Visited the gearbox plant today. They run their own cells in three shifts with their own fitters, and pay for every repair and every lost hour. They want a floor-mounted six-axis industrial robot arm to load machine tools and stack parts on pallets. Plan on 300 a year at a mid-market price.

What they need:
- Payload 100 kg, its centre up to 300 mm ahead of the tool face and 100 mm off the tool axis. Reach 2,620 mm from the base's turning axis to the wrist centre.
- Base, shoulder and elbow at 75°/s or more, each wrist axis at 150°/s. The base turns at least 150° each way. Repeatability 0.3 mm.
- Some machines load through a port 350 mm square. The first metre of arm behind the tool face must pass it with the wrist straight and rolling.
- Foot at most 720 mm across; sockets, without plugs, within 480 mm behind the turning axis. Their crane allows 900 kg.
- If power fails, every axis holds its load. After a two-week shutdown the arm still knows its position.
- Fitters change any motor within an hour with the robot on its plate, and grease every geared joint from outside.
- Coolant mist and dust: IP54.

What it fits:
- Flat steel floor plates with eight M20 threads on a 560 mm circle, in pairs 20° apart centred on the diagonals, and four 12 mm pins on the same circle at the diagonals.
- Tools to ISO 9409-1-125-6-M10.
- 400 V three-phase, 9 kW. The control cabinet stands apart and plugs in at the rear of the base.

Our works mills, turns, grinds, cuts gears, welds, and cuts and folds sheet. Foundries, forges, moulders, extruders, heat treaters, platers and drive suppliers are within reach.

The designer's answer:

## What 100 kg does to each joint

The payload weighs 981 N. Its centre lies up to 235 + 300 = 535 mm ahead of the wrist centre and 100 mm aside, so its lever is 544 mm. That is 534 N m on J5, and on J4 with the wrist bent. The wrist's own weight adds about 30.

With the arm stretched level, the payload puts 981 × 1.77 m = 1,740 N m on J3 and 981 × 2.87 m = 2,820 on J2. With the arm's own weight I estimate 2,600 and 6,500 N m.

For the reach I set J2 295 mm ahead of J1, and make the lower arm 1,100 and the forearm 1,210 long, with a 235 offset. At J2's limit of 85° forward that gives 295 + 1,095.8 + 1,232.6 = 2,623 mm.

## Four choices that shape the arm

| Question | Chosen | Rejected, and why |
|---|---|---|
| Wrist motors | Behind the elbow, driving through the forearm | In the wrist: 15 kg more at the arm's end, and leads that J4 twists and the port can catch |
| Shoulder load | Gas balancer beside the J2 drive | More ratio: 6,500 / (28 × 0.85) = 273 to 1, only 66°/s. Counterweight: 3,700 N m at 0.6 m needs 630 kg |
| J1 drive | Hollow reducer, motor beside it | Motor in the centre: the harness must then wrap round the column |
| Forearm | Aluminium | Iron: 33 kg/m at the waist against 12 |

## Drives, axis by axis

J1 to J3 share one servo motor (28 N m at 1,500 rpm, 3,000 at most) and J4 to J6 another (6.4 N m at 3,000 rpm, 5,000 at most), so the plant stocks two spares. Cycloidal reducers carry the joints on their own bearings.

| Axis | Ratio | To hold, N m | Rated / peak, N m | Speed, °/s | Motor, rpm |
|---|---|---|---|---|---|
| J1 | 151 | none | 3,100 / 7,800 | 119 | 2,990 |
| J2 | 210 | 4,200 | 4,900 / 11,000 | 85 | 2,980 |
| J3 | 171 | 2,600 | 3,100 / 7,800 | 105 | 2,990 |
| J4 | 147.5 | 564 | 750 / 1,900 | 185 | 4,550 |
| J5 | 153.6 | 564 | 700 / 1,750 | 175 | 4,480 |
| J6 | 59 | 98 | 240 / 610 | 260 | 2,560 |

With the arm out, the gas spring tilts the J2 reducer, because it pushes 161 mm beside the reducer's middle: 31 kN × 0.161 m = 5.0 kN m. J1's torque adds to that about the same axis. The bearings take 11 kN m, so J1 may then use its rated 3.1 kN m, but only about 6 of its peak of 7.8.

## Balancing the shoulder

The gas spring pushes on a pin 124 mm ahead of J2. It is neutral with the arm 18° back, and leaning either way from there pushes the rod in. At 85° forward it gives about 31 kN × 0.124 m = 3.8 kN m. I estimate that the drive keeps 2,800 N m forward and 4,200 with the arm over its back.

The rear pin is overhung, so its eye runs on a spherical bearing. The front pin is held at both ends and runs in a needle bearing.

The forearm hangs about 210 mm to the side of the lower arm, which is therefore a closed box with 12 mm walls, to resist the twist.

## Three drives through one forearm

The spur pairs 24/60, 29/55 and 42/42, module 2, all have 84 mm centres. They drive three tubes inside each other: 50 × 4, 35 × 4 and 22 × 5. The thinnest turns at about 2,600 rpm; I estimate its whirling speed at 3,500.

Splines slide over stubs at the wrist, so tube length sets no play and the wrist comes off without the tubes. Mitre gears turn the J5 and J6 drives across the wrist. Their backlash comes before the reducers. At the J5 spur pair, 0.14 mm on a 55 mm radius, divided by 81, moves the load 0.02 mm.

The forearm's waist is 126 mm across with 13 mm walls. At J3's peak torque the highest bending stress, just behind the waist where it is 128 across, is about 5,390 N m / 123 cm³ = 44 MPa, against a yield strength of 165. Fatigue at the threaded pads has still to be worked out.

The swing housing straddles the wrist body. The J5 reducer drives it through a side plate, and the far cheek runs on a ball bearing.

## Making 300 a year

Sand patterns pay at this volume; die-casting tools for pieces of this size would not.

| Pieces | Material | Process and what it asks |
|---|---|---|
| Base, swivel ring, column, lower arm, wrist body, swing housing, balancer bracket | Ductile iron | Sand cast, milled: 1.5° draft, 3 mm stock, openings for the cores |
| Elbow housing, forearm | Aluminium A356-T6 | The same; threads for link screws at least 2.1 diameters deep |
| Side plate | Aluminium 7075-T6 | Milled from plate |
| Spur gears, pinions | 42CrMo4 | Turned, hobbed on ground seats, nitrided outside |
| Drive tubes; spline sleeves | S355; C45 | Sawn and ground; turned and broached through; butt-welded |
| J5 and J6 mitre shafts | 42CrMo4; 16MnCr5 | Turned, hobbed, ground; J6's needle tracks case-hardened |
| Bearing sleeves, cross shafts, cable sleeve, rear eye | C45 | Turned; fits ground, except on the rear eye |
| Tool flange, balancer pins | 42CrMo4 | Turned |
| J1 stop pin | S355 | Turned, left soft |
| Retainers, end washers, gland ring, connector plate | S235 | Laser-cut flat |
| Cheek cover; gaskets | Aluminium 6061; NBR | Laser-cut flat |

Motors, reducers, gas spring, mitre gears, bearings and seals are bought.

## Leads, mist and grease

Thirteen leads lie loose for 1 m in the base and rise through J1, which takes its 170° of twist; the cable is rated at 180° a metre. Nine go on in a hose that runs round the shoulder and up inside the lower arm. The earth core ends there; the other eight go on over the elbow to its motors. None runs along the forearm.

O-rings, lip seals and gaskets close the joints. The floor plate closes the base, and a groove in its sole drains it. Eight grease rooms have an inlet and an outlet plug each.

## Build order and repair

The base takes the J1 reducer, swivel ring and column. The lower arm follows with its reducer, then the elbow and forearm as one unit. The wrist goes on before its motors, while the tubes still turn freely and the splines can find each other. Balancer and harness come last.

Each motor comes off with four screws. On every axis but J1 the load must be propped first, because the brakes sit in the motors. On J2 a prop isn't enough: without payload the level arm pulls down with 6,500 − 2,820 = 3,680 N m against the spring's 3,800, so it can rise. Before release J2 needs a lock that holds up to 4,200 N m both ways, at whatever angle the motor fails. Where it can grip arm and column has still to be worked out; fitting it counts in the hour.

## Verdict on each target

- **Payload and its offset:** met for holding torque; J2 is tightest, 4,200 of 4,900 N m. The tilting ratings of the reducers other than J2's are to be confirmed with their supplier.
- **Reach:** met, 2,623 mm for 2,620.
- **Speeds:** met; slowest 85°/s in the main axes, for 75, and 175°/s in the wrist, for 150.
- **Base turn:** met, ±170° for 150.
- **Repeatability 0.3 mm:** to be tested.
- **Port:** met; the rolling wrist sweeps 295 of the 350 mm, and 1,195 mm of arm lies ahead of the elbow.
- **Foot and sockets:** met, 640 of 720 mm across and 419 of 480 mm to the rear, cell hood included.
- **Mass:** not shown. I estimated 770 kg, but a sum of the pieces comes nearer 820, too close to 900 for a guess. That sum must be firmed up before release, and the first robot gets weighed.
- **Holding without power:** met; J2's brake holds 44 × 210 = 9,240 N m against 4,200, and J6, with the least, 8 × 59 = 472 against 98.
- **Two-week shutdown:** met; 336 h × 0.2 mA = 67 mA h of the 7,000 or so in a C cell.
- **Motor change in an hour:** missed on J2, whose motor can't safely come off without the lock; to be tested on the other five.
- **Greasing from outside:** met, sixteen plugs.
- **IP54:** to be tested.
- **9 kW supply:** missed if J2 and J3 lift the level arm together at full speed: 2,800 × 1.48 + 2,600 × 1.83 rad/s = 8.9 kW, 10.5 with losses. J2 alone can take 4,200 × 1.48 rad/s = 6.2 kW, plus losses. The controller must cap the draw, and that is to be tested on their cycle.
- **Floor and tool faces:** met for the floor, and for the tool's bolts, dowel, 80 mm centring bore and 160 mm rim. A flange of 146 mm would hold the bolts and save 0.85 kg at the wrist, but a tool couldn't centre on its rim.
- **Mid-market price:** not costed; pieces and drives must be priced before release.
- **Three shifts:** not shown; the lives of reducers, bearings and leads have to be worked out.

Weak spots, all still open:
- The J2 and J3 buffers take only a slow overrun. At full speed the brakes must stop these axes; a J2 crash of some 200 kN would destroy the buffer and make the iron yield in places. Before release, buffers and blocks must be made to stop the loaded arm at full speed without the brakes, and still leave J2 its 85° forward. That is missed so far: the travel it takes, and the room for it, have still to be worked out.
- The J1 stop pin bends at some 70 kN and is then replaced from inside the base. But 70 kN × 0.252 m = 17.6 kN m, with the arm out most of it through the J2 reducer, whose bearings take 11, so the pin and its stopping travel must be reworked.
- With the arm far out, the controller must keep J1 below its peak torque, to spare the J2 reducer's bearings. That limit, about 6 kN m, has yet to be set in it.
- The hose hangs free at shoulder and elbow, where it can snag and wear; it needs guides there.

The changes due before release aren't in the model yet: it has no J2 lock or hose guides, and still has the 70 kN pin, and the buffers and blocks for a slow overrun.

design.py (build123d, millimetres) builds the pieces and their assembly, and ends with product, the parts list, where each made piece names the folder of its shop programs. Its other words: bodies: what moves as one, the first standing still; joins: how the copies of a body hold; joints: a tree, each at 0 in the pose drawn; flexible: thin and springy; loops: pins that close a linkage; couples: gears, screws, belts and cables; cables: drawn only; order: each copy with the way it comes from, and how far; show: about six seconds of the product at work; stands: false if it is held, hung or bolted down; mounted: what a wall, door or bench holds; carries: the load of its use; yearly: how many are made in a year; spec: the ratings, loads, sizes and flows of such a product; turn: leaves its place by turning; drives: what moves each axis; tools: tool points with their payload; tolerances: datums, sizes and fits that matter, by piece. Part 1 of 5:

FILE: design.py
"""Six-axis industrial robot: 100 kg payload, 2,620 mm reach."""

import functools
import math
from dataclasses import dataclass, replace
from typing import NamedTuple

from build123d import *


# ---------------------------------------------------------------- kinds of feature

PITCH = {3: 0.5, 4: 0.7, 5: 0.8, 6: 1, 8: 1.25, 10: 1.5, 12: 1.75}
CLEARANCE = {3: 3.4, 4: 4.5, 5: 5.5, 6: 6.6, 8: 9, 10: 11, 12: 13.5, 20: 22}
COUNTERBORE = {5: 10, 6: 11, 8: 15, 10: 18, 12: 20}
STOCK = 3  # machining allowance on castings
LEAD_IN = 0.8  # chamfer at the mouth of a milled seat
EDGE = 0.5  # chamfer on turned corners
SLIP, TIGHT = 0.04, 0.01  # off a shaft that slides in; the step of a close fit
JOURNAL = 0.005  # on a shaft that turns in a thin ball bearing, ground to k5
SEAL_LEAD = (2, 4)  # ISO 6194-1: depth and length of the taper on a shaft that enters a seal against its lip
O_RING = (2.5, 3.15, 2)  # cord; width and depth of its groove: squeezed 20 %, filled 78 %
DOWEL = 20  # long; half of it stands out
DOWEL_SLOT = 2  # so much longer than wide is the slot for a dowel beside a pilot
DOWEL_PLAY, DOWEL_POSITION = 0.03, 0.02  # of a pair of dowels: in a piece that is loaded one way and slides over them, and the zone that each hole lies in
BREAK = 0.3  # off the cut edges that a hand meets, by file where no cutter reaches
DRAFT = 1.5
SLOPE = math.tan(math.radians(DRAFT))


@dataclass(frozen=True)
class Holes:
    """Like holes, drilled from a plane whose normal points out of the metal."""

    plane: Plane
    points: list
    d: float  # of the hole, or of its thread
    depth: float
    tap: bool = False
    ream: bool = False
    sink: tuple = ()  # counterbore: diameter, depth
    through: float = 0  # the tap drill runs on to this depth
    fine: float = 0  # the pitch of a fine thread
    slot: bool = False  # drawn out toward the plane's origin

    @property
    def pitch(self):
        return self.fine or PITCH[self.d]

    @property
    def drill_d(self):
        return round(self.d - self.pitch + 0.01, 1) if self.tap else self.d

    @property
    def drill_depth(self):
        return self.through or self.depth + (2 * self.pitch if self.tap else 0)

    @property
    def seats(self):
        """Where the heads of the screws bear."""
        return [self.plane.location * Pos(x, y, -self.sink[1] if self.sink else 0) for x, y in self.points]


@dataclass(frozen=True)
class Seat:
    """A machined round face on a plane, with bores (diameter, depth) that narrow inward."""

    plane: Plane
    face: float
    bores: tuple


@dataclass(frozen=True)
class Turned:
    """A round piece along z: steps (diameter, the z where each ends) from start; circlip grooves (diameter, z, width)."""

    start: float
    outside: tuple
    inside: tuple = ()
    grooves: tuple = ()
    mouth: float = EDGE  # the chamfer where the bore ends
    lead: int = 0  # the outside tapers for a lip seal at the start (-1) or the end (1)

    @property
    def end(self):
        return self.outside[-1][1]


class Teeth(NamedTuple):
    module: float
    count: int
    start: float
    end: float

    @property
    def tip(self):
        return self.module * (self.count + 2)


class Key(NamedTuple):
    """DIN 6885 A, with the depths of its keyways."""

    width: float
    height: float
    length: float
    in_shaft: float
    in_hub: float


def facing(way, x=0, y=0, z=0):
    """The plane through a point whose normal is way, such as "+X"."""
    normal = Vector(*[int(way[0] + "1") * (axis == way[1]) for axis in "XYZ"])
    return Plane((x, y, z), x_dir=(0, 1, 0) if way[1] == "X" else (1, 0, 0), z_dir=normal)


def radial(plane, radius, angle, z=0):
    """The plane that touches a cylinder about another plane's normal."""
    return Plane(plane.location * Rot(0, 0, angle) * facing("+X", radius, 0, z).location)


def spigot(bore):
    """A pilot that centres in a bore: the mean of H7 on h6."""
    return bore - max(0.03, round(bore / 6000, 2))


def polar(radius, angle):
    return radius * math.cos(math.radians(angle)), radius * math.sin(math.radians(angle))


def circle_of(count, diameter, first=None):
    """A bolt circle; it starts half a step from the x axis unless its first angle is given."""
    return [polar(diameter / 2, (180 / count if first is None else first) + 360 * k / count) for k in range(count)]


def groups_of(groups, count, diameter, step, first=0):
    return [polar(diameter / 2, first + 360 * g / groups + step * (k - (count - 1) / 2)) for g in range(groups) for k in range(count)]


CENTRE = [(0, 0)]


def tapped(plane, points, size, depth, through=0):
    return Holes(plane, points, size, depth, tap=True, through=through)


def port(plane, depth, through=0, points=CENTRE):
    """M10x1, for a grease plug or nipple. Each grease room has an inlet and, across from it, an outlet."""
    return Holes(plane, points, 10, depth, tap=True, through=through, fine=1)


def spot_faced(holes, d=21):
    """The same holes, begun on a cast skin that stands higher by the stock, which is cut away under the heads."""
    return replace(holes, plane=holes.plane.offset(STOCK), depth=holes.depth + STOCK, through=holes.through + STOCK, sink=(d, STOCK))


def gauge(plane, depth=9):
    """Each axis has one of these holes in both its links; at its zero a bridge with two pins drops into them."""
    return Holes(plane, CENTRE, 6, depth, ream=True)


def pinned(plane, points, d, depth=DOWEL / 2 + 2):
    """For the dowels that clock a link, seen from the face that is lowered over them."""
    return Holes(plane, [(x, -y) for x, y in points], d, depth, ream=True)


def slotted(*sizes):
    """The same beside a pilot: the pilot centres the link, and a slot that points at it leaves the dowel only the angle to set."""
    return replace(pinned(*sizes), ream=False, slot=True)


def clear(plane, points, size, depth, sink=0):
    return Holes(plane, points, CLEARANCE[size], depth, sink=(COUNTERBORE[size], sink) if sink else ())


# ---------------------------------------------------------------- axes

SHOULDER_AHEAD, SHOULDER_HIGH = 295, 660  # J2 from J1 and from the floor
ARM_LENGTH = 1100  # J2 to J3
FOREARM_OFFSET, FOREARM_LENGTH = 235, 1210  # J3 to the J4 axis, and along it to the wrist centre
FLANGE_REACH = 235  # wrist centre to the tool face
LEAN, DROOP = 33, 9.6

# The lower arm is drawn with z from J2 to J3 and y to the rear; forearm and wrist with z forward and y up.
ARM = Pos(0, -SHOULDER_AHEAD, SHOULDER_HIGH) * Rot(-LEAN, 0, 0)
FOREARM = ARM * Pos(0, 0, ARM_LENGTH) * Rot(LEAN + 90 + DROOP, 0, 0) * Pos(0, FOREARM_OFFSET, 0)
WRIST = FOREARM * Pos(0, 0, FOREARM_LENGTH)


def on_j2(way, x):
    return facing(way, x, -SHOULDER_AHEAD, SHOULDER_HIGH)


def on_j3(way, x):
    return facing(way, x, -FOREARM_OFFSET, 0)


# ---------------------------------------------------------------- bought drives


class Motor(NamedTuple):
    """Flange face at z = 0, shaft toward +z, plugs toward +y."""

    square: float
    flange: float
    body: float
    length: float
    pilot: float
    bolt_circle: float
    screw: int
    collar: float  # the shaft's shoulder: diameter and height
    shoulder: float
    shaft: float
    shaft_end: float
    end_screw: int
    key: Key

    @property
    def bolts(self):
        return circle_of(4, self.bolt_circle)


MAIN_MOTOR = Motor(176, 18, 180, 225, 114.3, 200, 12, 35, 36, 28, 79, 8, Key(8, 7, 36, 4, 3.3))
WRIST_MOTOR = Motor(110, 12, 155, 185, 95, 130, 8, 25, 14, 19, 55, 6, Key(6, 6, 32, 3.5, 2.8))
LONG_KEY, SHORT_KEY = Key(8, 7, 18, 4, 3.3), Key(5, 5, 14, 3, 2.3)  # for shafts of 22 to 30, and of 12 to 17


class Reducer(NamedTuple):
    """Cycloidal reducer: the case's mounting face at z = 0, the carrier's face at z = out."""

    ratio: float
    flange_d: float
    flange: float
    pilot: float
    back: float
    nose_d: float
    nose: float
    core: float
    carrier: float
    out: float
    hub: float  # outside of the input
    case_screw: int
    case_bolts: list
    carrier_screw: int
    carrier_bolts: list
    pin: float  # the dowels in the carrier's face
    pins: list


J1_REDUCER = Reducer(35.6, 412, 17, 340, 50, 334, 52, 300, 300, 70, 130, 12, circle_of(16, 366), 12, groups_of(4, 3, 264, 10, 45), 10, [(0, -132)])
# The makers of this frame size set its case screws 2 mm from its pilot.
ARM_REDUCER = Reducer(171, 325, 25, 284, 30, 280, 72, 245, 245, 90, 44, 12, circle_of(16, 300), 12, groups_of(3, 4, 204, 14) + groups_of(3, 2, 144, 20), 10, [(-90, 0)])
J4_REDUCER = Reducer(59, 220, 18, 160, 34, 184, 28, 140, 184, 48, 56, 8, circle_of(16, 202), 8, circle_of(16, 156), 8, [(0, 78)])
J5_REDUCER = Reducer(81, 184, 14, 150, 18, 148, 24, 130, 128, 41, 46, 8, circle_of(16, 167), 8, groups_of(3, 4, 96, 18, 30), 8, [(0, 48)])
J6_REDUCER = Reducer(59, 142, 12, 112, 38, 112, 16, 92, 108, 27, 30, 6, circle_of(12, 128), 8, circle_of(6, 56), 8, [(45, 0)])
J4_PORTS = [replace(port(radial(Plane.XY, J4_REDUCER.flange_d / 2, angle, J4_REDUCER.flange / 2), 12, 44), sink=(15, 0.5)) for angle in (135, 225)]
PILOT_GROOVE = -8  # where the O-ring sits on the pilot of each case that closes a grease room
J2_RATIO = 210  # J2 has the stronger reducer of this frame size
ARM_MOTOR_BACK = 70  # from the reducer's mounting face to its motor's
BEARINGS = {"6002": (15, 32, 9), "6906": (30, 47, 9), "6909": (45, 68, 12), "6010": (50, 80, 16), "6812": (60, 78, 10), "NA6908": (40, 62, 40), "GE40": (40, 62, 28)}
SPHERE_D, SPHERE_RING = 53, 22  # of the GE40, ISO 12240-1: its ball, and the width of its outer ring


def seat_of(bearing):
    """The bore that its outer ring is pressed into: lightly where a small or thin ring sits in steel or iron, and those have C3 clearance."""
    return BEARINGS[bearing][1] - (TIGHT if bearing in ("6002", "6906", "6909") else 2 * TIGHT)


# ---------------------------------------------------------------- base

FOOT_D, FOOT_HIGH, FOOT_RIM = 640, 20, 24
DRUM_D, DRUM_HIGH, DECK_D, BASE_HIGH, BASE_DECK, BASE_WALL = 468, 162, 416, 205, 28, 14
BUTTRESS = [(12, 304, 134), (128, 281, 129), (148, 273, 128), (162, 260, 127), (201, 202, 124)]  # height, reach, width
BOX_WIDTH, BOX_REACH, BOX_HIGH, BOX_ROOF = 270, 380, 200, 20
BOX_WINDOW = (210, 130, 100)  # width, height, its middle above the floor
BOX_RELIEF = (240, 84, 128, 5)  # middle, width, lowest point, depth
WEEP = (16, 30, 0.8)  # a groove across the sole, under the connector plate, drains the base: width, length, depth
FLOOR_BOLTS = clear(facing("+Z", z=FOOT_HIGH), groups_of(4, 2, 560, 20, 45), 20, FOOT_HIGH)
FLOOR_PINS = Holes(facing("+Z", z=FOOT_HIGH), circle_of(4, 560), 12, FOOT_HIGH, ream=True, through=FOOT_HIGH)
BASE_SEAT = Seat(facing("+Z", z=BASE_HIGH), DECK_D + 4, ((J1_REDUCER.pilot, BASE_DECK + STOCK),))
BASE_TAPS = tapped(BASE_SEAT.plane, J1_REDUCER.case_bolts, 12, BASE_DECK, BASE_DECK)
PLATE_BOLTS = [(x, y) for x in (-119, 0, 119) for y in (-80, 80)]
EARTH_TAP, LUG = tapped(facing("-Z", 70, 240, BOX_HIGH - BOX_ROOF), CENTRE, 6, 14), 1.5
BASE_CLAMP_TAP = tapped(facing("-Z", -72, 240, BOX_HIGH - BOX_ROOF), CENTRE, 6, 14)
BOX_TAPS = tapped(facing("+Y", y=BOX_REACH, z=BOX_WINDOW[2]), PLATE_BOLTS, 6, 13)
RING_PIN, RING_DOWEL = [(0, 183)], (8, 50, 12)  # through the reducer's flange: diameter, length, depth in the deck
BASE_DOWEL = Holes(BASE_SEAT.plane, RING_PIN, RING_DOWEL[0] - 2 * TIGHT, RING_DOWEL[2] + 2, ream=True)
# The J1 stop is a pin of soft steel that bends in an overrun, at some 70 kN, and is then changed
STOP_BACK, STOP_BOSS, STOP_PIN_D, STOP_BOLTS = 252, (70, 150, 203), 36, circle_of(3, 49)  # behind J1; diameter, bottom and top
STOP_SEAT = Seat(facing("+Z", 0, STOP_BACK, STOP_BOSS[2]), 0, ((STOP_PIN_D, STOP_BOSS[2] - STOP_BOSS[1] + 1),))
STOP_TAPS = tapped(facing("-Z", 0, STOP_BACK, STOP_BOSS[1]), STOP_BOLTS, 6, 15)
STOP_PIN = Turned(STOP_BOSS[1] - 8, ((62, STOP_BOSS[1]), (STOP_PIN_D - 0.1, 272)))
STOP_PIN_HOLES = clear(facing("-Z", z=STOP_PIN.start), STOP_BOLTS, 6, STOP_BOSS[1] - STOP_PIN.start)

RING_LOW, RING_STEP, RING_TOP, CROWN_D, POCKET_D = BASE_HIGH + J1_REDUCER.flange, 240, 266, 398, 38
RING_SEAT = Seat(facing("-Z", z=RING_LOW), J1_REDUCER.flange_d + 4, ((J1_REDUCER.nose_d, RING_TOP - RING_LOW - 2),))
RING_BOLTS = clear(facing("+Z", z=RING_STEP + 2), J1_REDUCER.case_bolts, 12, RING_STEP + 2 - RING_LOW, 2)
RING_DOWEL_HOLE = slotted(RING_SEAT.plane, RING_PIN, RING_DOWEL[0], RING_DOWEL[1] - RING_DOWEL[2] - J1_REDUCER.flange + 2)
ZERO_TAB = (34, 266)  # width, reach
RING_MARK = gauge(facing("-Y", 0, -ZERO_TAB[1], (RING_LOW + RING_STEP) / 2))

# ---------------------------------------------------------------- column

TABLE_D, TABLE_LOW, TABLE_TOP, SKIRT_WALL = 560, 290, 325, 15
HAUNCH_D = 480  # under the table
GUSSET, GUSSETS = 23, [((30, -215, 450), (160, -60, 349)), ((-55, -200, 450), (-152, -78, 350))]  # from the upright to the tower: x, y and top at each end
COLUMN_FOOT_D, COLUMN_LOW, CARRIER_TOP = 370, 269, BASE_HIGH + J1_REDUCER.out
TOWER_D, TOWER_TOP, CHAMBER_D, CHAMBER_TOP = 304, 352, 236, 338
TOWER_SKIN, SLEEVE_FACE_D = TOWER_TOP + STOCK, 106  # its top as cast, which is faced under both plugs and the cable sleeve
RIM_HIGH, RIM_FALL = 356, 0.43  # the skirt's rim over J1, and its fall to the rear
HEAD_D, HEAD_FAR, HEAD_NEAR, HEAD_WEB, UPRIGHT_WALL = 350, -65, 40, -4, 14
NOSE = [(-466, 622), (-444, 525), (-398, 436), (-340, 358), (-270, TABLE_LOW)]  # the upright's front edge: y, z
UPRIGHT_BACK, NOSE_TIP, HUB_ROOM_D = -135, 470, 380
HEEL_FILLET, HEEL_FRONT = 20, -170  # at the upright's foot, and y where it ends in the far gusset
NOSE_WINDOW = (-12, 392, 70, 100)  # x and z of its middle, width, height
NOSE_PAD = (452, 496, 84, 60)  # ahead of J1, z of its middle, width, height
RIM_NOTCH = (106, 455, 16)  # in the skirt, under the arm's hub: x of its end, z of its floor, radius
RIM_FILLET = 20  # where that floor runs into the upright
SIDE_PAD = (286, 200, 277, 322)  # face, length, bottom, top
WING = (-10, 286, 186, 334, 328)  # x from and to, y from and to, top
WING_RIB = (230, 256, 60, 300, 278)  # under it, and into the side pad: x from and to, y from and to, bottom
WING_FILLET = 25  # between the wing's front and the table's rim
J1_DOG = (40, 212, 270, 243)  # width, from and to ahead of J1, bottom
J2_STOP = (12, 72, 178, 214, 36, 72)  # x from and to, from and to ahead of J2, from and to below it
J2_BACK_STOP = 66  # the second block's face, back from upright
STOP_HEEL, STOP_CHEEK = (90, 146), (180, 142)  # its buttress runs into the head so far ahead of J2 and below it; beside the reducer: radius kept clear, and where it ends
STOP_FLARE = (-40, 146)  # on the far side it widens into the head: x, and how far ahead of J2
BLOCK_BUFFER, BLOCK_BOLTS = (52, 28, 18), [(-14, 0), (14, 0)]  # on both blocks: length, width, height

J1_PINION_TEETH, J1_GEAR_TEETH = Teeth(2.5, 21, 304, 333), Teeth(2.5, 89, 306, 331)
J1_CENTRES = J1_GEAR_TEETH.module * (J1_PINION_TEETH.count + J1_GEAR_TEETH.count) / 2
J1_MOTOR = facing("+Z", -J1_CENTRES, 0, 385)
SLEEVE_D, SLEEVE_BOLTS = 70, circle_of(4, 88)
COLUMN_SEAT = Seat(facing("-Z", z=COLUMN_LOW), COLUMN_FOOT_D + 6, ((J1_REDUCER.carrier, CARRIER_TOP - COLUMN_LOW), (CHAMBER_D, CHAMBER_TOP - COLUMN_LOW), (SLEEVE_D, TOWER_TOP - COLUMN_LOW + STOCK)))
SLEEVE_SEAT = Seat(facing("+Z", z=TOWER_TOP), SLEEVE_FACE_D, ((SLEEVE_D, TOWER_TOP - CHAMBER_TOP),))
J1_MOTOR_SEAT = Seat(J1_MOTOR, 0, ((MAIN_MOTOR.pilot, 8), (68, 99)))
J1_MOTOR_TAPS = tapped(J1_MOTOR, MAIN_MOTOR.bolts, 12, 30)
# The column's screws go in from below, through the reducer's carrier, so that their heads bear on its machined steel
COLUMN_TAPS = tapped(facing("-Z", z=CARRIER_TOP), J1_REDUCER.carrier_bolts, 12, 32)
COLUMN_DOWEL = slotted(facing("-Z", z=CARRIER_TOP), J1_REDUCER.pins, J1_REDUCER.pin)
SLEEVE_TAPS = tapped(facing("+Z", z=TOWER_TOP), SLEEVE_BOLTS, 6, TOWER_TOP - CHAMBER_TOP, TOWER_TOP - CHAMBER_TOP)
DRAINS = Holes(facing("+Z", z=TABLE_TOP), [(205, -105), (-205, -125), (-190, 150), (-110, 210), (235, 40), (-235, 30), (150, -180), (190, 140), (-140, -190), (240, -30)], 9, TABLE_TOP - TABLE_LOW + 6)
J2_SEAT = Seat(on_j2("+X", HEAD_NEAR), HEAD_D + 4, ((ARM_REDUCER.pilot, ARM_REDUCER.back + 4),))
J2_MOTOR_SEAT = Seat(on_j2("-X", HEAD_NEAR - ARM_MOTOR_BACK), 244, ((MAIN_MOTOR.pilot, ARM_MOTOR_BACK - ARM_REDUCER.back),))
J2_MOTOR_TAPS = tapped(J2_MOTOR_SEAT.plane, MAIN_MOTOR.bolts, 12, 30, ARM_MOTOR_BACK - ARM_REDUCER.back)
J2_CASE_BOLTS = clear(on_j2("-X", HEAD_WEB), ARM_REDUCER.case_bolts, 12, HEAD_NEAR - HEAD_WEB, 2)
SIDE_PAD_TAPS = [tapped(facing(way, side * SIDE_PAD[0], 0, 296), [(y, 0) for y in (-72, -24, 24, 72)], 12, 18) for way, side in (("+X", 1), ("-X", -1))]
NOSE_PAD_TAPS = tapped(facing("-Y", NOSE_WINDOW[0], -NOSE_PAD[0], NOSE_PAD[1]), CENTRE, 6, 12)  # for a clamp behind the hose
COLUMN_CLAMP_TAPS = [tapped(plane, CENTRE, 6, UPRIGHT_WALL, UPRIGHT_WALL) for plane in (  # for the hose, and the leads of J1 and of J2
    facing("-X", HEAD_FAR, -200, 490), facing("+Y", 18, UPRIGHT_BACK, 530), facing("-X", HEAD_FAR, -165, 536))]
DOG_TAPS = tapped(facing("+X", J1_DOG[0] / 2, -(J1_DOG[1] + J1_DOG[2]) / 2, 277), [(y, 0) for y in (-18, 0, 18)], 6, 9)
DOG_MARK = gauge(facing("-Y", 0, -J1_DOG[2] + 1, J1_DOG[3] + 12))
HEAD_MARK = gauge(facing("-Y", 12, -SHOULDER_AHEAD - HEAD_D / 2 - 4, SHOULDER_HIGH))
J2_PORTS = port(J2_MOTOR_SEAT.plane, 12, J2_MOTOR_TAPS.through, [(0, 105), (0, -105)])
J1_INLET_POCKET = (26, 285, 303)  # leads the inlet to the chamber's floor: width, bottom, top
J1_PORTS = [replace(port(facing("+Z", x, y, TOWER_SKIN), TOWER_SKIN - CHAMBER_TOP, TOWER_SKIN - low), sink=(18, STOCK))
            for x, y, low in ((0, 132, J1_INLET_POCKET[2] - 2), (85, -45, CHAMBER_TOP))]

# ---------------------------------------------------------------- balancer

BALANCER_X, PIVOT_BACK, PIVOT_HIGH = 222, 250, 480
CRANK = 124  # the rod's pin, ahead of J2 on the lower arm
PIN_D, PIN_END_D, ROD_EYE_D = BEARINGS["NA6908"][0], 25, 86
BRACKET_PLATE = (100, 284, 190, 330, 24)  # x from and to, y from and to, thickness
POST = (127, 185, 104, 84)  # x from and to, width at the foot and over the pin
BRACKET_BOLTS = [(x, y) for x in (214, 262) for y in (212, 308)] + [(113, y) for y in (212, 308)]
WING_TAPS = tapped(facing("+Z", z=WING[4]), BRACKET_BOLTS, 12, 24, WING[4] - TABLE_LOW)
BRACKET_HOLES = clear(facing("+Z", z=WING[4] + BRACKET_PLATE[4]), BRACKET_BOLTS, 12, BRACKET_PLATE[4], 12)
BRACKET_PINS = [(238, 236), (238, 284)]  # they take the balancer's thrust
WING_DOWELS = Holes(WING_TAPS.plane, BRACKET_PINS, 12 - 2 * TIGHT, 20, ream=True)
BRACKET_DOWELS = Holes(BRACKET_HOLES.plane, BRACKET_PINS, 12 + DOWEL_PLAY, BRACKET_PLATE[4], ream=True, through=BRACKET_PLATE[4])
POST_SEAT = Seat(facing("+X", POST[1], PIVOT_BACK, PIVOT_HIGH), 72, ((PIN_D, POST[1] - POST[0] + STOCK),))
POST_BACK = Seat(facing("-X", POST[0], PIVOT_BACK, PIVOT_HIGH), 72, ())

# ---------------------------------------------------------------- lower arm

# z along it, x of the inner and the outer face, half the width
ARM_ROWS = [(0, 84, 298, 126), (100, 82, 299, 117), (180, 79, 301, 104), (280, 80, 306, 94), (380, 94, 311, 90), (520, 113, 311, 90), (660, 126, 302, 92),
            (810, 129, 287, 102), (950, 127, 275, 124), (1030, 126, 268, 148), (1075, 126, 265, 158), (ARM_LENGTH, 126, 265, 160)]
ARM_PARTING, ARM_CORNERS, ARM_WALL, ARM_HOLLOW = 153, (11, 21), 12, (176, 936)
HUB_D, HUB_INNER, HUB_OUTER, DISH_D, DISH_FLOOR = 344, HEAD_NEAR + ARM_REDUCER.flange + 3, 185, 304, 158
HOOD_D, HOOD_FACE, SLOT = 116, 300, (195.5, 248.5)  # the boss over the rod's eye, and the gap for it
HOOD_WEB = [(-104, 168), (-142, 102), (-176, 24), (-95, 24), (-84, 100)]  # y, z
NOTCH = [(-66, -220), (-66, 10), (-56, 100, 300), (-28, 215, 80), (10, 256, 60), (140, 300), (260, 300), (260, -220)]  # y, z
NOTCH_FILLET = 40  # between its floor and its end, in the arm's rear wall
POCKET = (266, 76, 150, 205)  # head and tip diameters, between their centres, floor
ARM_PADS = [(825, 0, 291, 90), (300, 0, 316, 90), (118, -78, 304, 15)]  # z, y, top, angle from the arm's line
ARM_PAD = (92, 36, 56)  # length, width, between its two holes
J2_LUG, J3_DOG = (0, 184, 218, 50), (93, 196, 230, 60)  # x of the tip, from and to off the axis, width
LUG_GUSSET, LUG_HAUNCH = (18, 172, 310), (146, 280)  # x where it leaves the J2 lug, z from and to at its foot; x and z of the wedge behind it, in the hollow
J3_DOGS = (-6, 34)  # one for each end of the range: from the arm's line toward its rear
J3_MARK_ANGLE = 20  # below straight ahead, with the forearm square to the arm
J3_FACE = 85  # of the elbow housing
ARM_J2_SEAT = Seat(facing("-X", HUB_INNER), HUB_D + 2, ((288, 48), (ARM_REDUCER.carrier, HEAD_NEAR + ARM_REDUCER.out - HUB_INNER)))
ARM_J3_SEAT = Seat(facing("-X", ARM_ROWS[-1][1], 0, ARM_LENGTH), 0, ((288, 35), (ARM_REDUCER.carrier, J3_FACE + ARM_REDUCER.out - ARM_ROWS[-1][1])))
ARM_J2_TAPS = tapped(facing("-X", HEAD_NEAR + ARM_REDUCER.out), ARM_REDUCER.carrier_bolts, 12, 24, 30)
ARM_J3_BOLTS = clear(facing("+X", POCKET[3], 0, ARM_LENGTH), ARM_REDUCER.carrier_bolts, 12, POCKET[3] - J3_FACE - ARM_REDUCER.out, 10)
ARM_DOWELS = [slotted(plane, ARM_REDUCER.pins, ARM_REDUCER.pin) for plane in (ARM_J2_TAPS.plane, facing("-X", J3_FACE + ARM_REDUCER.out, 0, ARM_LENGTH))]
CRANK_FLANGE = 12
CRANK_SEAT = Seat(facing("+X", HOOD_FACE, -CRANK, 0), 0, ((82, CRANK_FLANGE), (PIN_D, HOOD_FACE - SLOT[1] + 1)))
CRANK_END = Holes(facing("+X", SLOT[0], -CRANK, 0), CENTRE, PIN_END_D, 32, ream=True)
CRANK_BOLTS = circle_of(6, 60)
CRANK_TAPS = tapped(CRANK_SEAT.plane.offset(-CRANK_FLANGE), CRANK_BOLTS, 6, 14)
ARM_PAD_TAPS = [tapped(facing("+X", top, y, z), [polar(side * ARM_PAD[2] / 2, 90 - angle) for side in (1, -1)], 8, 10) for z, y, top, angle in ARM_PADS]
ARM_CLAMP_TAPS = [tapped(plane, CENTRE, 6, 12) for plane in (facing("+Y", 258, -30, 235), facing("+X", POCKET[3], 0, 968))]  # where the hose goes in and comes out
ARM_EARTH_TAP = tapped(facing("+X", POCKET[3], -42, 976), CENTRE, 6, 14)
HUB_MARK = gauge(facing("-Y", ARM_PARTING, -HUB_D / 2 - 16))
ARM_MARK = gauge(radial(facing("+X", ARM_PARTING, 0, ARM_LENGTH), ARM_ROWS[-1][3] + 2, 180 + J3_MARK_ANGLE))

# ---------------------------------------------------------------- elbow housing

ELBOW_BACK, ELBOW_FRONT, ELBOW_WALL, MOTOR_WALL, ELBOW_BORE = 55, 250, 11, 14, 170
# z, half the width, bottom, top, corner radius
ELBOW_ROWS = [(ELBOW_BACK - STOCK, 123, -134, 125, 30), (100, 123, -132, 125, 52), (150, 120, -125, 123, 82), (200, 115, -117, 117, 102), (ELBOW_FRONT + STOCK, 112, -112, 112, 109)]
ELBOW_DRUM_D, KEEL_TIP = 338, (238, -128)  # the web from the drum runs out at this z, y
SCOOP_WALL = 28  # the gear case's side, where it hands the forearm's load to the drum
DRUM_FILLET, KEEL_FILLET, POCKET_FILLET = 25, 6, 10  # from the case to the drum and to the web, and under the top of the far pocket
MOTOR_NOTCH = (32, -150, -36)  # in the drum, for the lowest motor: x of its wall, y of its floor, y where the face runs out
ELBOW_PAD = (140, 222, 70, 128)  # z from and to, width, top
J3_STOPS = [(30, 120, -181, -100, 176, 220), (60, 120, -40, 0, ELBOW_BACK - STOCK, 86)]  # x, y and z from and to
WRIST_CENTRES = 84  # of the three spur pairs
WRIST_MOTOR_ANGLES = {4: 42.5, 5: 137.5, 6: 241.5}
WRIST_MOTOR_PLANES = {axis: facing("-Z", *polar(WRIST_CENTRES, angle), ELBOW_BACK) for axis, angle in WRIST_MOTOR_ANGLES.items()}
WRIST_MOTOR_SEATS = [Seat(plane, 0, ((WRIST_MOTOR.pilot, MOTOR_WALL + STOCK),)) for plane in WRIST_MOTOR_PLANES.values()]
WRIST_MOTOR_TAPS = [tapped(plane, WRIST_MOTOR.bolts, 8, MOTOR_WALL + 3) for plane in WRIST_MOTOR_PLANES.values()]
FOREARM_BOLTS = circle_of(16, 206, 0)
ELBOW_SEAT = Seat(facing("+Z", z=ELBOW_FRONT), 236, ((ELBOW_BORE, 32),))
ELBOW_TAPS = tapped(ELBOW_SEAT.plane, FOREARM_BOLTS, 8, 23)
# Six of them, in line with the motors' pilots, run through for the screws that hold it on the mill
ELBOW_HOLDS = Holes(ELBOW_SEAT.plane, [FOREARM_BOLTS[k] for k in (1, 2, 6, 7, 10, 11)], ELBOW_TAPS.drill_d, 44)
FOREARM_PIN = [polar(103, 90 + 180 / len(FOREARM_BOLTS))]
ELBOW_DOWEL = Holes(ELBOW_SEAT.plane, FOREARM_PIN, 8 - 2 * TIGHT, DOWEL / 2 + 2, ream=True)
J3_SEAT = Seat(on_j3("+X", J3_FACE), ELBOW_DRUM_D + 4, J2_SEAT.bores)
ELBOW_POCKET = (24, 58, -140)  # in the far side: x of its floor in the drum and in the keel, y of its top
J3_CASE_TAPS = tapped(J3_SEAT.plane, ARM_REDUCER.case_bolts, 12, 34, J3_FACE - ELBOW_POCKET[0] + 1)
J3_MOTOR_SEAT = Seat(on_j3("-X", J3_FACE - ARM_MOTOR_BACK), 0, J2_MOTOR_SEAT.bores)
J3_MOTOR_PAD = (166, 14)  # square, corner radius
J3_MOTOR_TAPS = replace(J2_MOTOR_TAPS, plane=J3_MOTOR_SEAT.plane)
ELBOW_PORTS = [port(facing("-Z", 40, -26, ELBOW_BACK), MOTOR_WALL, MOTOR_WALL), port(facing("+Y", 0, ELBOW_PAD[3], 207), 12, 26)]
J3_PORTS = spot_faced(port(on_j3("-X", ELBOW_POCKET[0] + STOCK), 12, 24, [(-120, 0), (0, -120)]))
J3_BUFFER_TAPS = [tapped(plane, CENTRE, 8, 14) for plane in (facing("-Y", 104, J3_STOPS[0][2] + 1, 202), facing("-Z", 104, -20, ELBOW_BACK))]
ELBOW_MARK = gauge(radial(on_j3("+X", 70), ELBOW_DRUM_D / 2 + 6, 90 + J3_MARK_ANGLE))
# The strap that holds the end of the hose runs back between the two upper motors
STRAP_SECTION, STRAP_FRONT, STRAP_BACK, STRAP_TOP, STRAP_BEND = (40, 8), 192, -150, 230, 16
STRAP_BOLTS = [(0, -152), (0, -180)]
STRAP_TAPS = tapped(facing("+Y", 0, ELBOW_PAD[3]), STRAP_BOLTS, 8, 21, 21)
STRAP_HOLES = clear(STRAP_TAPS.plane.offset(STRAP_SECTION[1]), STRAP_BOLTS, 8, STRAP_SECTION[1])
STRAP_CLAMP_TAP = tapped(facing("+Z", 0, 204, STRAP_BACK), CENTRE, 6, STRAP_SECTION[1], STRAP_SECTION[1])

# ---------------------------------------------------------------- forearm

FOREARM_FLANGE_D, FOREARM_FLANGE, FOREARM_WALL, FRONT_FLANGE = 224, 18, 13, 26
J4_FACE = FOREARM_LENGTH - 247
FOREARM_ROWS = [(91, 292), (79, 350), (70, 430), (64, 540), (63, 660), (64, 780), (68, 865), (80, 910), (94, 932)]  # radius, z
FOREARM_NOSE = (116, 140, 172)  # diameter, from and to
FOREARM_PADS, FOREARM_PAD = (421, 565, 782), (52, 77)  # z of each; square, top
FOREARM_HOLES = clear(facing("+Z", z=ELBOW_FRONT + FOREARM_FLANGE), FOREARM_BOLTS, 8, FOREARM_FLANGE)
SPIGOT_GROOVE = ELBOW_FRONT - 9
FOREARM_HEAD_FACE = (188, 8)  # the ring that the washers bear on: inner diameter, height cleared
WASHER = (8.4, 16, 1.6)  # ISO 7089
FOREARM_DOWEL = slotted(facing("-Z", z=ELBOW_FRONT), FOREARM_PIN, 8)
NOSE_SEAT = Seat(facing("-Z", z=FOREARM_NOSE[1]), FOREARM_NOSE[0] + 4, ((seat_of("6812"), 10), (75, 24), (66, FOREARM_NOSE[2] - FOREARM_NOSE[1] + STOCK)))
J4_SEAT = Seat(facing("+Z", z=J4_FACE), J4_REDUCER.flange_d + 8, ((J4_REDUCER.pilot, J4_REDUCER.back + 3),))
J4_CASE_TAPS = tapped(J4_SEAT.plane, J4_REDUCER.case_bolts, 8, 20)
FOREARM_PAD_TAPS = [tapped(facing("+Y", 0, FOREARM_PAD[1], z), [(-15, 0), (15, 0)], 8, 12) for z in FOREARM_PADS]

# ---------------------------------------------------------------- wrist

BODY_BACK = J4_FACE - FOREARM_LENGTH + J4_REDUCER.out
BODY_FLANGE_D, BODY_FLANGE, NECK_D, CASE_D, CASE_FAR = 186, 26, 84, 100, -58
J5_DRUM_D, J5_DRUM_BACK, J5_FACE = J5_REDUCER.flange_d, 38, 66
SLEEVE_OD, SLEEVE_FLANGE, CARTRIDGE_D = 62, 84, 44
BODY_SEAT = Seat(facing("-Z", z=BODY_BACK), BODY_FLANGE_D + 4, ((SLEEVE_FLANGE, 6), (SLEEVE_OD, 60)))
BODY_BOLTS = clear(facing("+Z", z=BODY_BACK + BODY_FLANGE), J4_REDUCER.carrier_bolts, 8, BODY_FLANGE)
BODY_HEAD_FACE = (141, 8)
BODY_DOWEL = slotted(BODY_SEAT.plane, J4_REDUCER.pins, J4_REDUCER.pin)
J5_SEAT = Seat(facing("+X", J5_FACE), J5_DRUM_D + 4, ((J5_REDUCER.pilot, J5_REDUCER.back + 2),))
J5_CASE_TAPS = tapped(J5_SEAT.plane, J5_REDUCER.case_bolts, 8, 15, J5_FACE - J5_DRUM_BACK + 6)
BODY_PORTS = [spot_faced(port(facing(way, 0, side * (CASE_D / 2 + 2)), 12, 18)) for way, side in (("-Y", -1), ("+Y", 1))]
TRUNNION_BOLTS = circle_of(6, 76)
TRUNNION_SEAT = Seat(facing("-X", CASE_FAR), CASE_D + 4, ((CARTRIDGE_D, 26),))
TRUNNION_TAPS = tapped(TRUNNION_SEAT.plane, TRUNNION_BOLTS, 6, 13)

CHEEK_TEETH = Teeth(2, 47, 103, 117)
CHEEK_CENTRES = CHEEK_TEETH.module * CHEEK_TEETH.count
CHEEK_D, CHEEK_INNER, CHEEK_FLOOR, CHEEK_OUTER, CHEEK_ROOM = 124, -80, -100, -122, 104
J6_BARREL_D, J6_FACE, GEAR_CASE_D = 140, 178, 62
# Faces that are left as cast pass the wrist body's at 4 or more, through the whole swing: the mitre case's end, at this x, its round, and the relief for the tab
GEAR_CASE_END, TAB_RELIEF = 29, (109, 15)  # radius, half the width
BAR = (105, 97, 158, 92)  # x of its face, z from and to, height
J6_SEAT = Seat(facing("+Z", z=J6_FACE), J6_BARREL_D + 4, ((J6_REDUCER.pilot, J6_REDUCER.back + 2),))
J6_CASE_TAPS = tapped(J6_SEAT.plane, J6_REDUCER.case_bolts, 6, 12)
J6_PORTS = [port(facing(way, 0, side * (J6_BARREL_D / 2 - 1), 124), 12, 46) for way, side in (("-Y", -1), ("+Y", 1))]
PLUG_FLAT = (30, 20)  # milled across their bosses: length, width
# With J5 bent square, the peak torque of J4 puts 7.8 kN on the far pivot; its 6010 bears 16 kN standing
PIVOT_BOSS, PIVOT_WIDTH = (98, -72), BEARINGS["6010"][2]  # inside the cheek: diameter, x of its face
PIVOT_SEAT = Seat(facing("-X", CHEEK_FLOOR), 0, ((seat_of("6010"), PIVOT_WIDTH), (70, PIVOT_WIDTH + 2), (62, PIVOT_WIDTH + 9), (56, PIVOT_BOSS[1] - CHEEK_FLOOR + STOCK)))
CARTRIDGE_SEAT = Seat(facing("-X", CHEEK_FLOOR, 0, CHEEK_CENTRES), 0, ((70, 10), (CARTRIDGE_D, 72)))
CARTRIDGE_BOLTS = circle_of(4, 56)
CARTRIDGE_TAPS = tapped(CARTRIDGE_SEAT.plane.offset(-10), CARTRIDGE_BOLTS, 5, 10)
COVER_BOLTS = [(y, end * (CHEEK_CENTRES / 2 + z)) for end in (1, -1) for y, z in (polar(57, angle) for angle in (0, 60, 120, 180))]
COVER_TAPS = tapped(facing("-X", CHEEK_OUTER, 0, CHEEK_CENTRES / 2), COVER_BOLTS, 5, 11)
BAR_BOLTS = [(y, 146) for y in (-35.4, -11.8, 11.8, 35.4)]
BAR_TAPS = tapped(facing("+X", BAR[0]), BAR_BOLTS, 8, 16)
BAR_PIN = (16, 32, 19)  # diameter, length, depth in the bar
BAR_PIN_POSITION = 0.015  # the zone that each of their holes lies in, as they are tight in both pieces
BAR_DOWELS = Holes(BAR_TAPS.plane, [(y, 120) for y in (-28, 28)], BAR_PIN[0] - 2 * TIGHT, BAR_PIN[2] + 2, ream=True)
WRIST_TAB, TAB_PROUD = (22, 20), 12  # the zero marks under the wrist: width and length, height
FOREARM_MARK = gauge(facing("-Y", 0, -J4_REDUCER.flange_d / 2 - TAB_PROUD - 2, J4_FACE - 11))
# The forearm is cast with four lugs on each flange, for the screws that hold it on the mill; they are milled off
HOLD_PLATE = (216, 180)  # the lugs are the corners of this, lying across on the rear flange and upright on the front one
HOLD_BOLTS = [(98 * a, y * b) for a in (1, -1) for b in (1, -1) for y in (68, 80)]
REAR_HOLDS = clear(facing("+Z", z=ELBOW_FRONT + FOREARM_FLANGE + 1), HOLD_BOLTS, 6, FOREARM_FLANGE + 2)
FRONT_HOLDS = clear(facing("+Z", z=J4_FACE - 1), [(y, x) for x, y in HOLD_BOLTS], 6, REAR_HOLDS.depth)
BODY_MARKS = [gauge(facing("-Y", 0, -BODY_FLANGE_D / 2 - 8, BODY_BACK + BODY_FLANGE / 2)), gauge(facing("-Y", J5_FACE - 14, -J5_DRUM_D / 2 - TAB_PROUD))]  # of J4 and of J5
SWING_MARK = gauge(facing("-Y", 0, -J6_BARREL_D / 2 - TAB_PROUD, J6_FACE - 14))

SIDE_PLATE_D, SIDE_PLATE, KIDNEY = 140, 20, (26, 9)  # diameter, thickness; width and depth of its screw pockets
PLATE_FACE = facing("+X", BAR[0] + SIDE_PLATE)
PLATE_RECESS = (104, 36, 72, 1.5, 4)  # z of its middle, length, height, depth, corner radius
PLATE_SEAT = Seat(facing("-X", BAR[0]), 0, ((J5_REDUCER.carrier, J5_FACE + J5_REDUCER.out - BAR[0]),))
PLATE_CARRIER_BOLTS = clear(PLATE_FACE.offset(-KIDNEY[1]), J5_REDUCER.carrier_bolts, 8, SIDE_PLATE - KIDNEY[1])
PLATE_BAR_BOLTS = clear(PLATE_FACE, BAR_BOLTS, 8, SIDE_PLATE, 9)
PLATE_DOWELS = pinned(PLATE_SEAT.plane, BAR_DOWELS.points, BAR_DOWELS.d, BAR_PIN[1] - BAR_PIN[2] + 1)  # without play, since the torque reverses; its screws draw the plate home
PLATE_CARRIER_DOWEL = slotted(facing("-X", J5_FACE + J5_REDUCER.out), J5_REDUCER.pins, J5_REDUCER.pin)
PLATE_MARK = gauge(facing("-Y", BAR[0] + 7, -SIDE_PLATE_D / 2), 6)
COVER, GASKET = 6, 1
COVER_HOLES = clear(COVER_TAPS.plane.offset(GASKET + COVER), COVER_BOLTS, 5, COVER)
COVER_PORTS = port(COVER_HOLES.plane, COVER, COVER, [(-38, 0), (38, 0)])  # between the two gears

# Tool flange: ISO 9409-1-125-6-M10, on an outside of 160.
TOOL_BACK = J6_FACE + J6_REDUCER.out - 2
TOOL_FLANGE = Turned(TOOL_BACK, ((160, FLANGE_REACH),), ((J6_REDUCER.carrier, TOOL_BACK + 2), (0, FLANGE_REACH - 8), (80, FLANGE_REACH)))
TOOL_TAPS = tapped(facing("+Z", z=FLANGE_REACH), circle_of(6, 125, 0), 10, 18)
TOOL_DOWEL = Holes(TOOL_TAPS.plane, [polar(62.5, 90)], 10, 12, ream=True)
TOOL_BOLTS = clear(TOOL_TAPS.plane.offset(-8), J6_REDUCER.carrier_bolts, 8, FLANGE_REACH - 8 - TOOL_BACK - 2, 9)
FLANGE_DOWEL = slotted(facing("-Z", z=TOOL_BACK + 2), J6_REDUCER.pins, J6_REDUCER.pin)  # with the pilot it takes the torque of a bump, 14 kN at the drive's peak
FLANGE_MARK = gauge(facing("-Y", 0, -TOOL_FLANGE.outside[0][0] / 2, TOOL_BACK + 12))

# ---------------------------------------------------------------- gears, shafts and their bearings

# The shop grinds no flanks, so the spur gears aren't quenched: they are finish-hobbed in tempered 42CrMo4 on their ground seats, to grade 7
# They then go out for plasma nitriding, 0.3 deep at 500 C with the threads plugged, which moves them under 0.01. Their flanks see 820 MPa at most, and bear 1,000 for good.
BACKLASH = 0.07  # off each tooth
CIRCLIPS = {15: (14.3, 1, 1.1, 3.6), 30: (28.6, 1.5, 1.6, 5), 45: (42.5, 1.75, 1.85, 6.7), 60: (57, 2, 2.15, 7.4)}  # DIN 471: groove, thickness, groove's width, lugs
SEALS = {"J1": (SLEEVE_D, 90, 10), "J4": (60, 75, 8), "J5": (50, 62, 7)}


def clip_groove(d, z):
    return ((CIRCLIPS[d][0], z, CIRCLIPS[d][2]),)


GEAR_SEAT = CARRIER_TOP + 5  # the top of the J1 reducer's input
CENTRE_GEAR = Turned(GEAR_SEAT - 4, ((90 - SLIP, GEAR_SEAT), (J1_REDUCER.hub, J1_GEAR_TEETH.start), (J1_GEAR_TEETH.tip, J1_GEAR_TEETH.end)), ((SLEEVE_D + 4, J1_GEAR_TEETH.end - 12), (SEALS["J1"][1], J1_GEAR_TEETH.end)))
CENTRE_GEAR_BOLTS = clear(facing("+Z", z=CENTRE_GEAR.end), circle_of(6, 106), 6, CENTRE_GEAR.end - GEAR_SEAT, 7)
PINION_TOP = J1_MOTOR.origin.Z - MAIN_MOTOR.shoulder
J1_PINION = Turned(J1_PINION_TEETH.start, ((J1_PINION_TEETH.tip, J1_PINION_TEETH.end), (45, PINION_TOP)), ((MAIN_MOTOR.shaft, PINION_TOP),))
# An O-ring on the cable sleeve closes the J1 grease room. In its head a gland ring squeezes a seal with a hole for each lead, which closes the base.
SLEEVE_BORE, SLEEVE_HEAD, LEAD_SEAL, SPREAD = 60, (102, 20), (72, 15), 1.4  # head and seal: diameter, height; how the bundle widens in the seal
SLEEVE_TOP = TOWER_TOP + SLEEVE_HEAD[1]
SEAL_FLOOR = SLEEVE_TOP - LEAD_SEAL[1]
CABLE_SLEEVE = Turned(152, ((SLEEVE_D - SLIP, TOWER_TOP), (SLEEVE_HEAD[0], SLEEVE_TOP)), ((SLEEVE_BORE, SEAL_FLOOR), (LEAD_SEAL[0], SLEEVE_TOP)), ((SLEEVE_D - 2 * O_RING[2], CHAMBER_TOP + 5, O_RING[1]),), lead=-1)
# Each motor's power (0) and signal (1) lead, and the earth core: diameter, and place in the bundle, which is 38 across
MAIN, SMALL = (1, 2, 3), (4, 5, 6)
LEADS = {**{(axis, 0): (12.5, polar(7.3, 120 * axis)) for axis in MAIN}, **{(axis, 0): (9.5, polar(12.8, 120 * axis + 60)) for axis in SMALL}, **{(axis, 1): (6, polar(16, 60 * axis + 30)) for axis in MAIN + SMALL}}
EARTH_CORE = (5, polar(16.2, 0))
HOSE_D, PAIR_D, CLAMP_FOOT, CLAMP_FLOOR = 40, 20, 12, 5  # the hose; one motor's two leads; what lies under them in a clamp, and under its screw
SLEEVE_HOLES = clear(facing("+Z", z=CABLE_SLEEVE.end), SLEEVE_BOLTS, 6, SLEEVE_HEAD[1])

# The three spur pairs behind the forearm, along its z
PINION_TEETH = {4: Teeth(2, 24, 105, 121), 5: Teeth(2, 29, 88, 104), 6: Teeth(2, 42, 69, 86)}
GEAR_TEETH = {4: Teeth(2, 60, 106, 120), 5: Teeth(2, 55, 89, 103), 6: Teeth(2, 42, 72, 86)}
PINION_BACK, PINION_FRONT, PINION_HUB = ELBOW_BACK + WRIST_MOTOR.shoulder, ELBOW_BACK + WRIST_MOTOR.shaft_end + 1, 32

PINIONS = {
    4: Turned(PINION_BACK, ((PINION_HUB, PINION_TEETH[4].start), (PINION_TEETH[4].tip, PINION_TEETH[4].end)), ((WRIST_MOTOR.shaft, PINION_TEETH[4].end),)),
    5: Turned(PINION_BACK, ((PINION_HUB, PINION_TEETH[5].start), (PINION_TEETH[5].tip, PINION_TEETH[5].end), (PINION_HUB, PINION_FRONT)), ((WRIST_MOTOR.shaft, PINION_FRONT),)),
    6: Turned(PINION_BACK, ((PINION_TEETH[6].tip, PINION_TEETH[6].end), (PINION_HUB, PINION_FRONT)), ((WRIST_MOTOR.shaft, PINION_FRONT),)),
}


class Tube(NamedTuple):
    """One of three drive tubes inside each other. Two flats at its rear end fit its gear; a splined sleeve at its front end slides over a stub."""

    d: float
    wall: float
    flats: float
    start: float
    end: float


# Involute splines: that of J4 from its reducer's face, the others from the wrist centre. Each has a plain nose that finds its tube's mouth.
STUBS, STUB_NOSE, HOB_RELIEF = {4: Teeth(1, 43, -62, -36), 5: Teeth(0.8, 35, -176, -150), 6: Teeth(0.8, 16, -225, -197)}, 4, 12
SPLINE_DEPTH, SPLINE_PLAY, MOUTH, SLEEVE_LENGTH = 24, 0.08, 2, 40
# The inner tube would whirl at 3,500 rpm, and runs at 2,600 at most.
TUBES = {4: Tube(50, 4, 46, 152, J4_FACE + STUBS[4].end - 2), 5: Tube(35, 4, 31, 120, FOREARM_LENGTH + STUBS[5].end - 2), 6: Tube(22, 5, 18, 74, FOREARM_LENGTH + STUBS[6].end - 2)}
TUBE_PLUG = (16, 2, 10, 0.7)  # in the inner tube's rear end: diameter and height of its head, length, squeeze a side
# Each spline is broached right through a short sleeve, whose rear is bored wider than the broach.
# Sleeve and tube then lie in one V jig, on their like outsides, for an orbital TIG butt weld that is dressed flush.
BROACH_ROOMS = {axis: round(teeth.module * (teeth.count + 2.5) + 0.5, 1) for axis, teeth in STUBS.items()}
SPLINE_SLEEVES = {axis: Turned(end - SLEEVE_LENGTH, ((d - SLIP, end),), ((BROACH_ROOMS[axis], end - SPLINE_DEPTH), (d - 2 * wall, end)), mouth=MOUTH) for axis, (d, wall, _, _, end) in TUBES.items()}
# Each gear's bearing is held both ways: the inner ring between a shoulder and a circlip, the outer one between its seat's floor and a retainer.
# Through four holes in the gear, a tool presses the retainer and the outer ring home, and the retainer's screws go in.
RETAINER, LET_IN, ACCESS_D = 3, 4, 8.5  # its thickness; the recess for it in the next gear; the holes
RETAINERS = {4: (74, 102, circle_of(4, 90)), 5: (63, 92, circle_of(4, 80, 0)), 6: (43, 68, circle_of(4, 58))}  # bore, outside, screws
GEAR_BEARING = {4: FOREARM_NOSE[1], 5: GEAR_TEETH[4].start + LET_IN, 6: GEAR_TEETH[5].start + LET_IN}  # where each one's bearing begins
GEARS = {
    4: Turned(GEAR_TEETH[4].start, ((GEAR_TEETH[4].tip, GEAR_TEETH[4].end), (78, 132), (65, GEAR_BEARING[4]), (60 + JOURNAL, GEAR_BEARING[4] + 11), (60 - SLIP, 186)),
              ((101, GEAR_BEARING[5]), (seat_of("6909"), GEAR_BEARING[5] + 12), (61, 127), (TUBES[4].flats, 186)), clip_groove(60, GEAR_BEARING[4] + 10), lead=1),
    5: Turned(GEAR_TEETH[5].start, ((GEAR_TEETH[5].tip, GEAR_TEETH[5].end), (58, 108), (50, GEAR_BEARING[5]), (45 + JOURNAL, 150)),
              ((69, GEAR_BEARING[6]), (seat_of("6906"), GEAR_BEARING[6] + 9), (42, 105), (TUBES[5].flats, 150)), clip_groove(45, GEAR_BEARING[5] + 12)),
    6: Turned(GEAR_TEETH[6].start, ((GEAR_TEETH[6].tip, GEAR_TEETH[6].end), (34, GEAR_BEARING[6]), (30 + JOURNAL, 118)), ((TUBES[6].flats, 118),), clip_groove(30, GEAR_BEARING[6] + 9)),
}
RETAINER_TAPS = {axis: tapped(facing("-Z", z=GEAR_BEARING[axis]), bolts, 4, 11 if axis == 4 else 6.5) for axis, (_, _, bolts) in RETAINERS.items()}
ACCESS_HOLES = {axis: Holes(facing("-Z", z=teeth.start), RETAINERS[axis][2], ACCESS_D, teeth.end - teeth.start) for axis, teeth in GEAR_TEETH.items()}
GEAR_HOLES = {4: [ACCESS_HOLES[4], RETAINER_TAPS[5]], 5: [ACCESS_HOLES[5], RETAINER_TAPS[6]], 6: [ACCESS_HOLES[6]]}
TUBE_SET_SCREWS = {axis: tapped(facing("+X", gear.outside[-1][0] / 2, 0, gear.end - 7), CENTRE, 5, 8, 8) for axis, gear in GEARS.items()}


class Mitre(NamedTuple):
    """A straight mitre gear, its apex at the origin and its hub toward -z."""

    module: float
    count: int
    face: float
    bore: float
    front: float  # of the bore, from the apex
    back: float
    hub: float
    nose: float  # what bears on its shim
    screw: float  # the set screw, from the apex
    key: Key

    @property
    def seat(self):
        """The shoulder behind its shim."""
        return self.back + SHIM


SHIM, SHIMS = 0.5, {15: 21, 25: 35, 30: 37}  # picked at assembly, to set each mitre's mesh; bore and outside
LONG_MITRE, LARGE_MITRE = Mitre(2, 28, 9, 30, 31, 71.5, 45, 36, 61, LONG_KEY), Mitre(2, 28, 9, 25, 26, 55.5, 40, 35, 41, LONG_KEY)
SMALL_MITRE = Mitre(2, 18, 7, 15, 13, 29.5, 28, 21, 24.5, SHORT_KEY)

# The wrist has two short shafts of its own, the second inside the first on two needle bearings and a needle thrust bearing.
NEEDLE_CUP, NEEDLE_THRUST, THRUST_WASHER, END_PLAY = (15, 21, 16), (15, 28, 4), (22, 1), 0.1
SLEEVE_BEARINGS = (-134, -85)  # where each begins
PINION_SLEEVE = Turned(BODY_BACK - 4, ((SLEEVE_FLANGE - SLIP, BODY_BACK + 6), (SLEEVE_OD - SLIP, SLEEVE_BEARINGS[1] + 9)),
                       ((50, SLEEVE_BEARINGS[0] - 1), (seat_of("6906"), SLEEVE_BEARINGS[0] + 9), (42, SLEEVE_BEARINGS[1]), (seat_of("6906"), SLEEVE_BEARINGS[1] + 9)))


def stub(teeth):
    """A spline's start, its nose and its tips as steps, and the grooves that the hob runs out in."""
    under = teeth.module * (teeth.count - 3)
    return teeth.start - STUB_NOSE, ((under, teeth.start), (teeth.tip, teeth.end + HOB_RELIEF)), tuple((under, teeth.end + k * HOB_RELIEF / 2, HOB_RELIEF / 2) for k in range(2))


def j5_mitre_shaft():
    (start, steps, relief), end, journal, cup = stub(STUBS[5]), -SMALL_MITRE.seat - NEEDLE_THRUST[2], LONG_MITRE.bore - TIGHT, NEEDLE_CUP[1] - 2 * TIGHT
    return Turned(start, (*steps, (30 + JOURNAL, PINION_SLEEVE.end), (35, -LONG_MITRE.seat), (journal, end)), ((cup, start + NEEDLE_CUP[2]), (16, end - NEEDLE_CUP[2]), (cup, end)),
                  relief + clip_groove(30, SLEEVE_BEARINGS[0] - CIRCLIPS[30][2]))


def j6_mitre_shaft():
    start, steps, relief = stub(STUBS[6])
    return Turned(start, (*steps, (SMALL_MITRE.bore - TIGHT, -SMALL_MITRE.front - 0.5)), (), relief + clip_groove(15, REAR_SHIM - CIRCLIPS[15][2]))


J5_MITRE_SHAFT = j5_mitre_shaft()
REAR_SHIM = J5_MITRE_SHAFT.start - END_PLAY - THRUST_WASHER[1] - SHIM
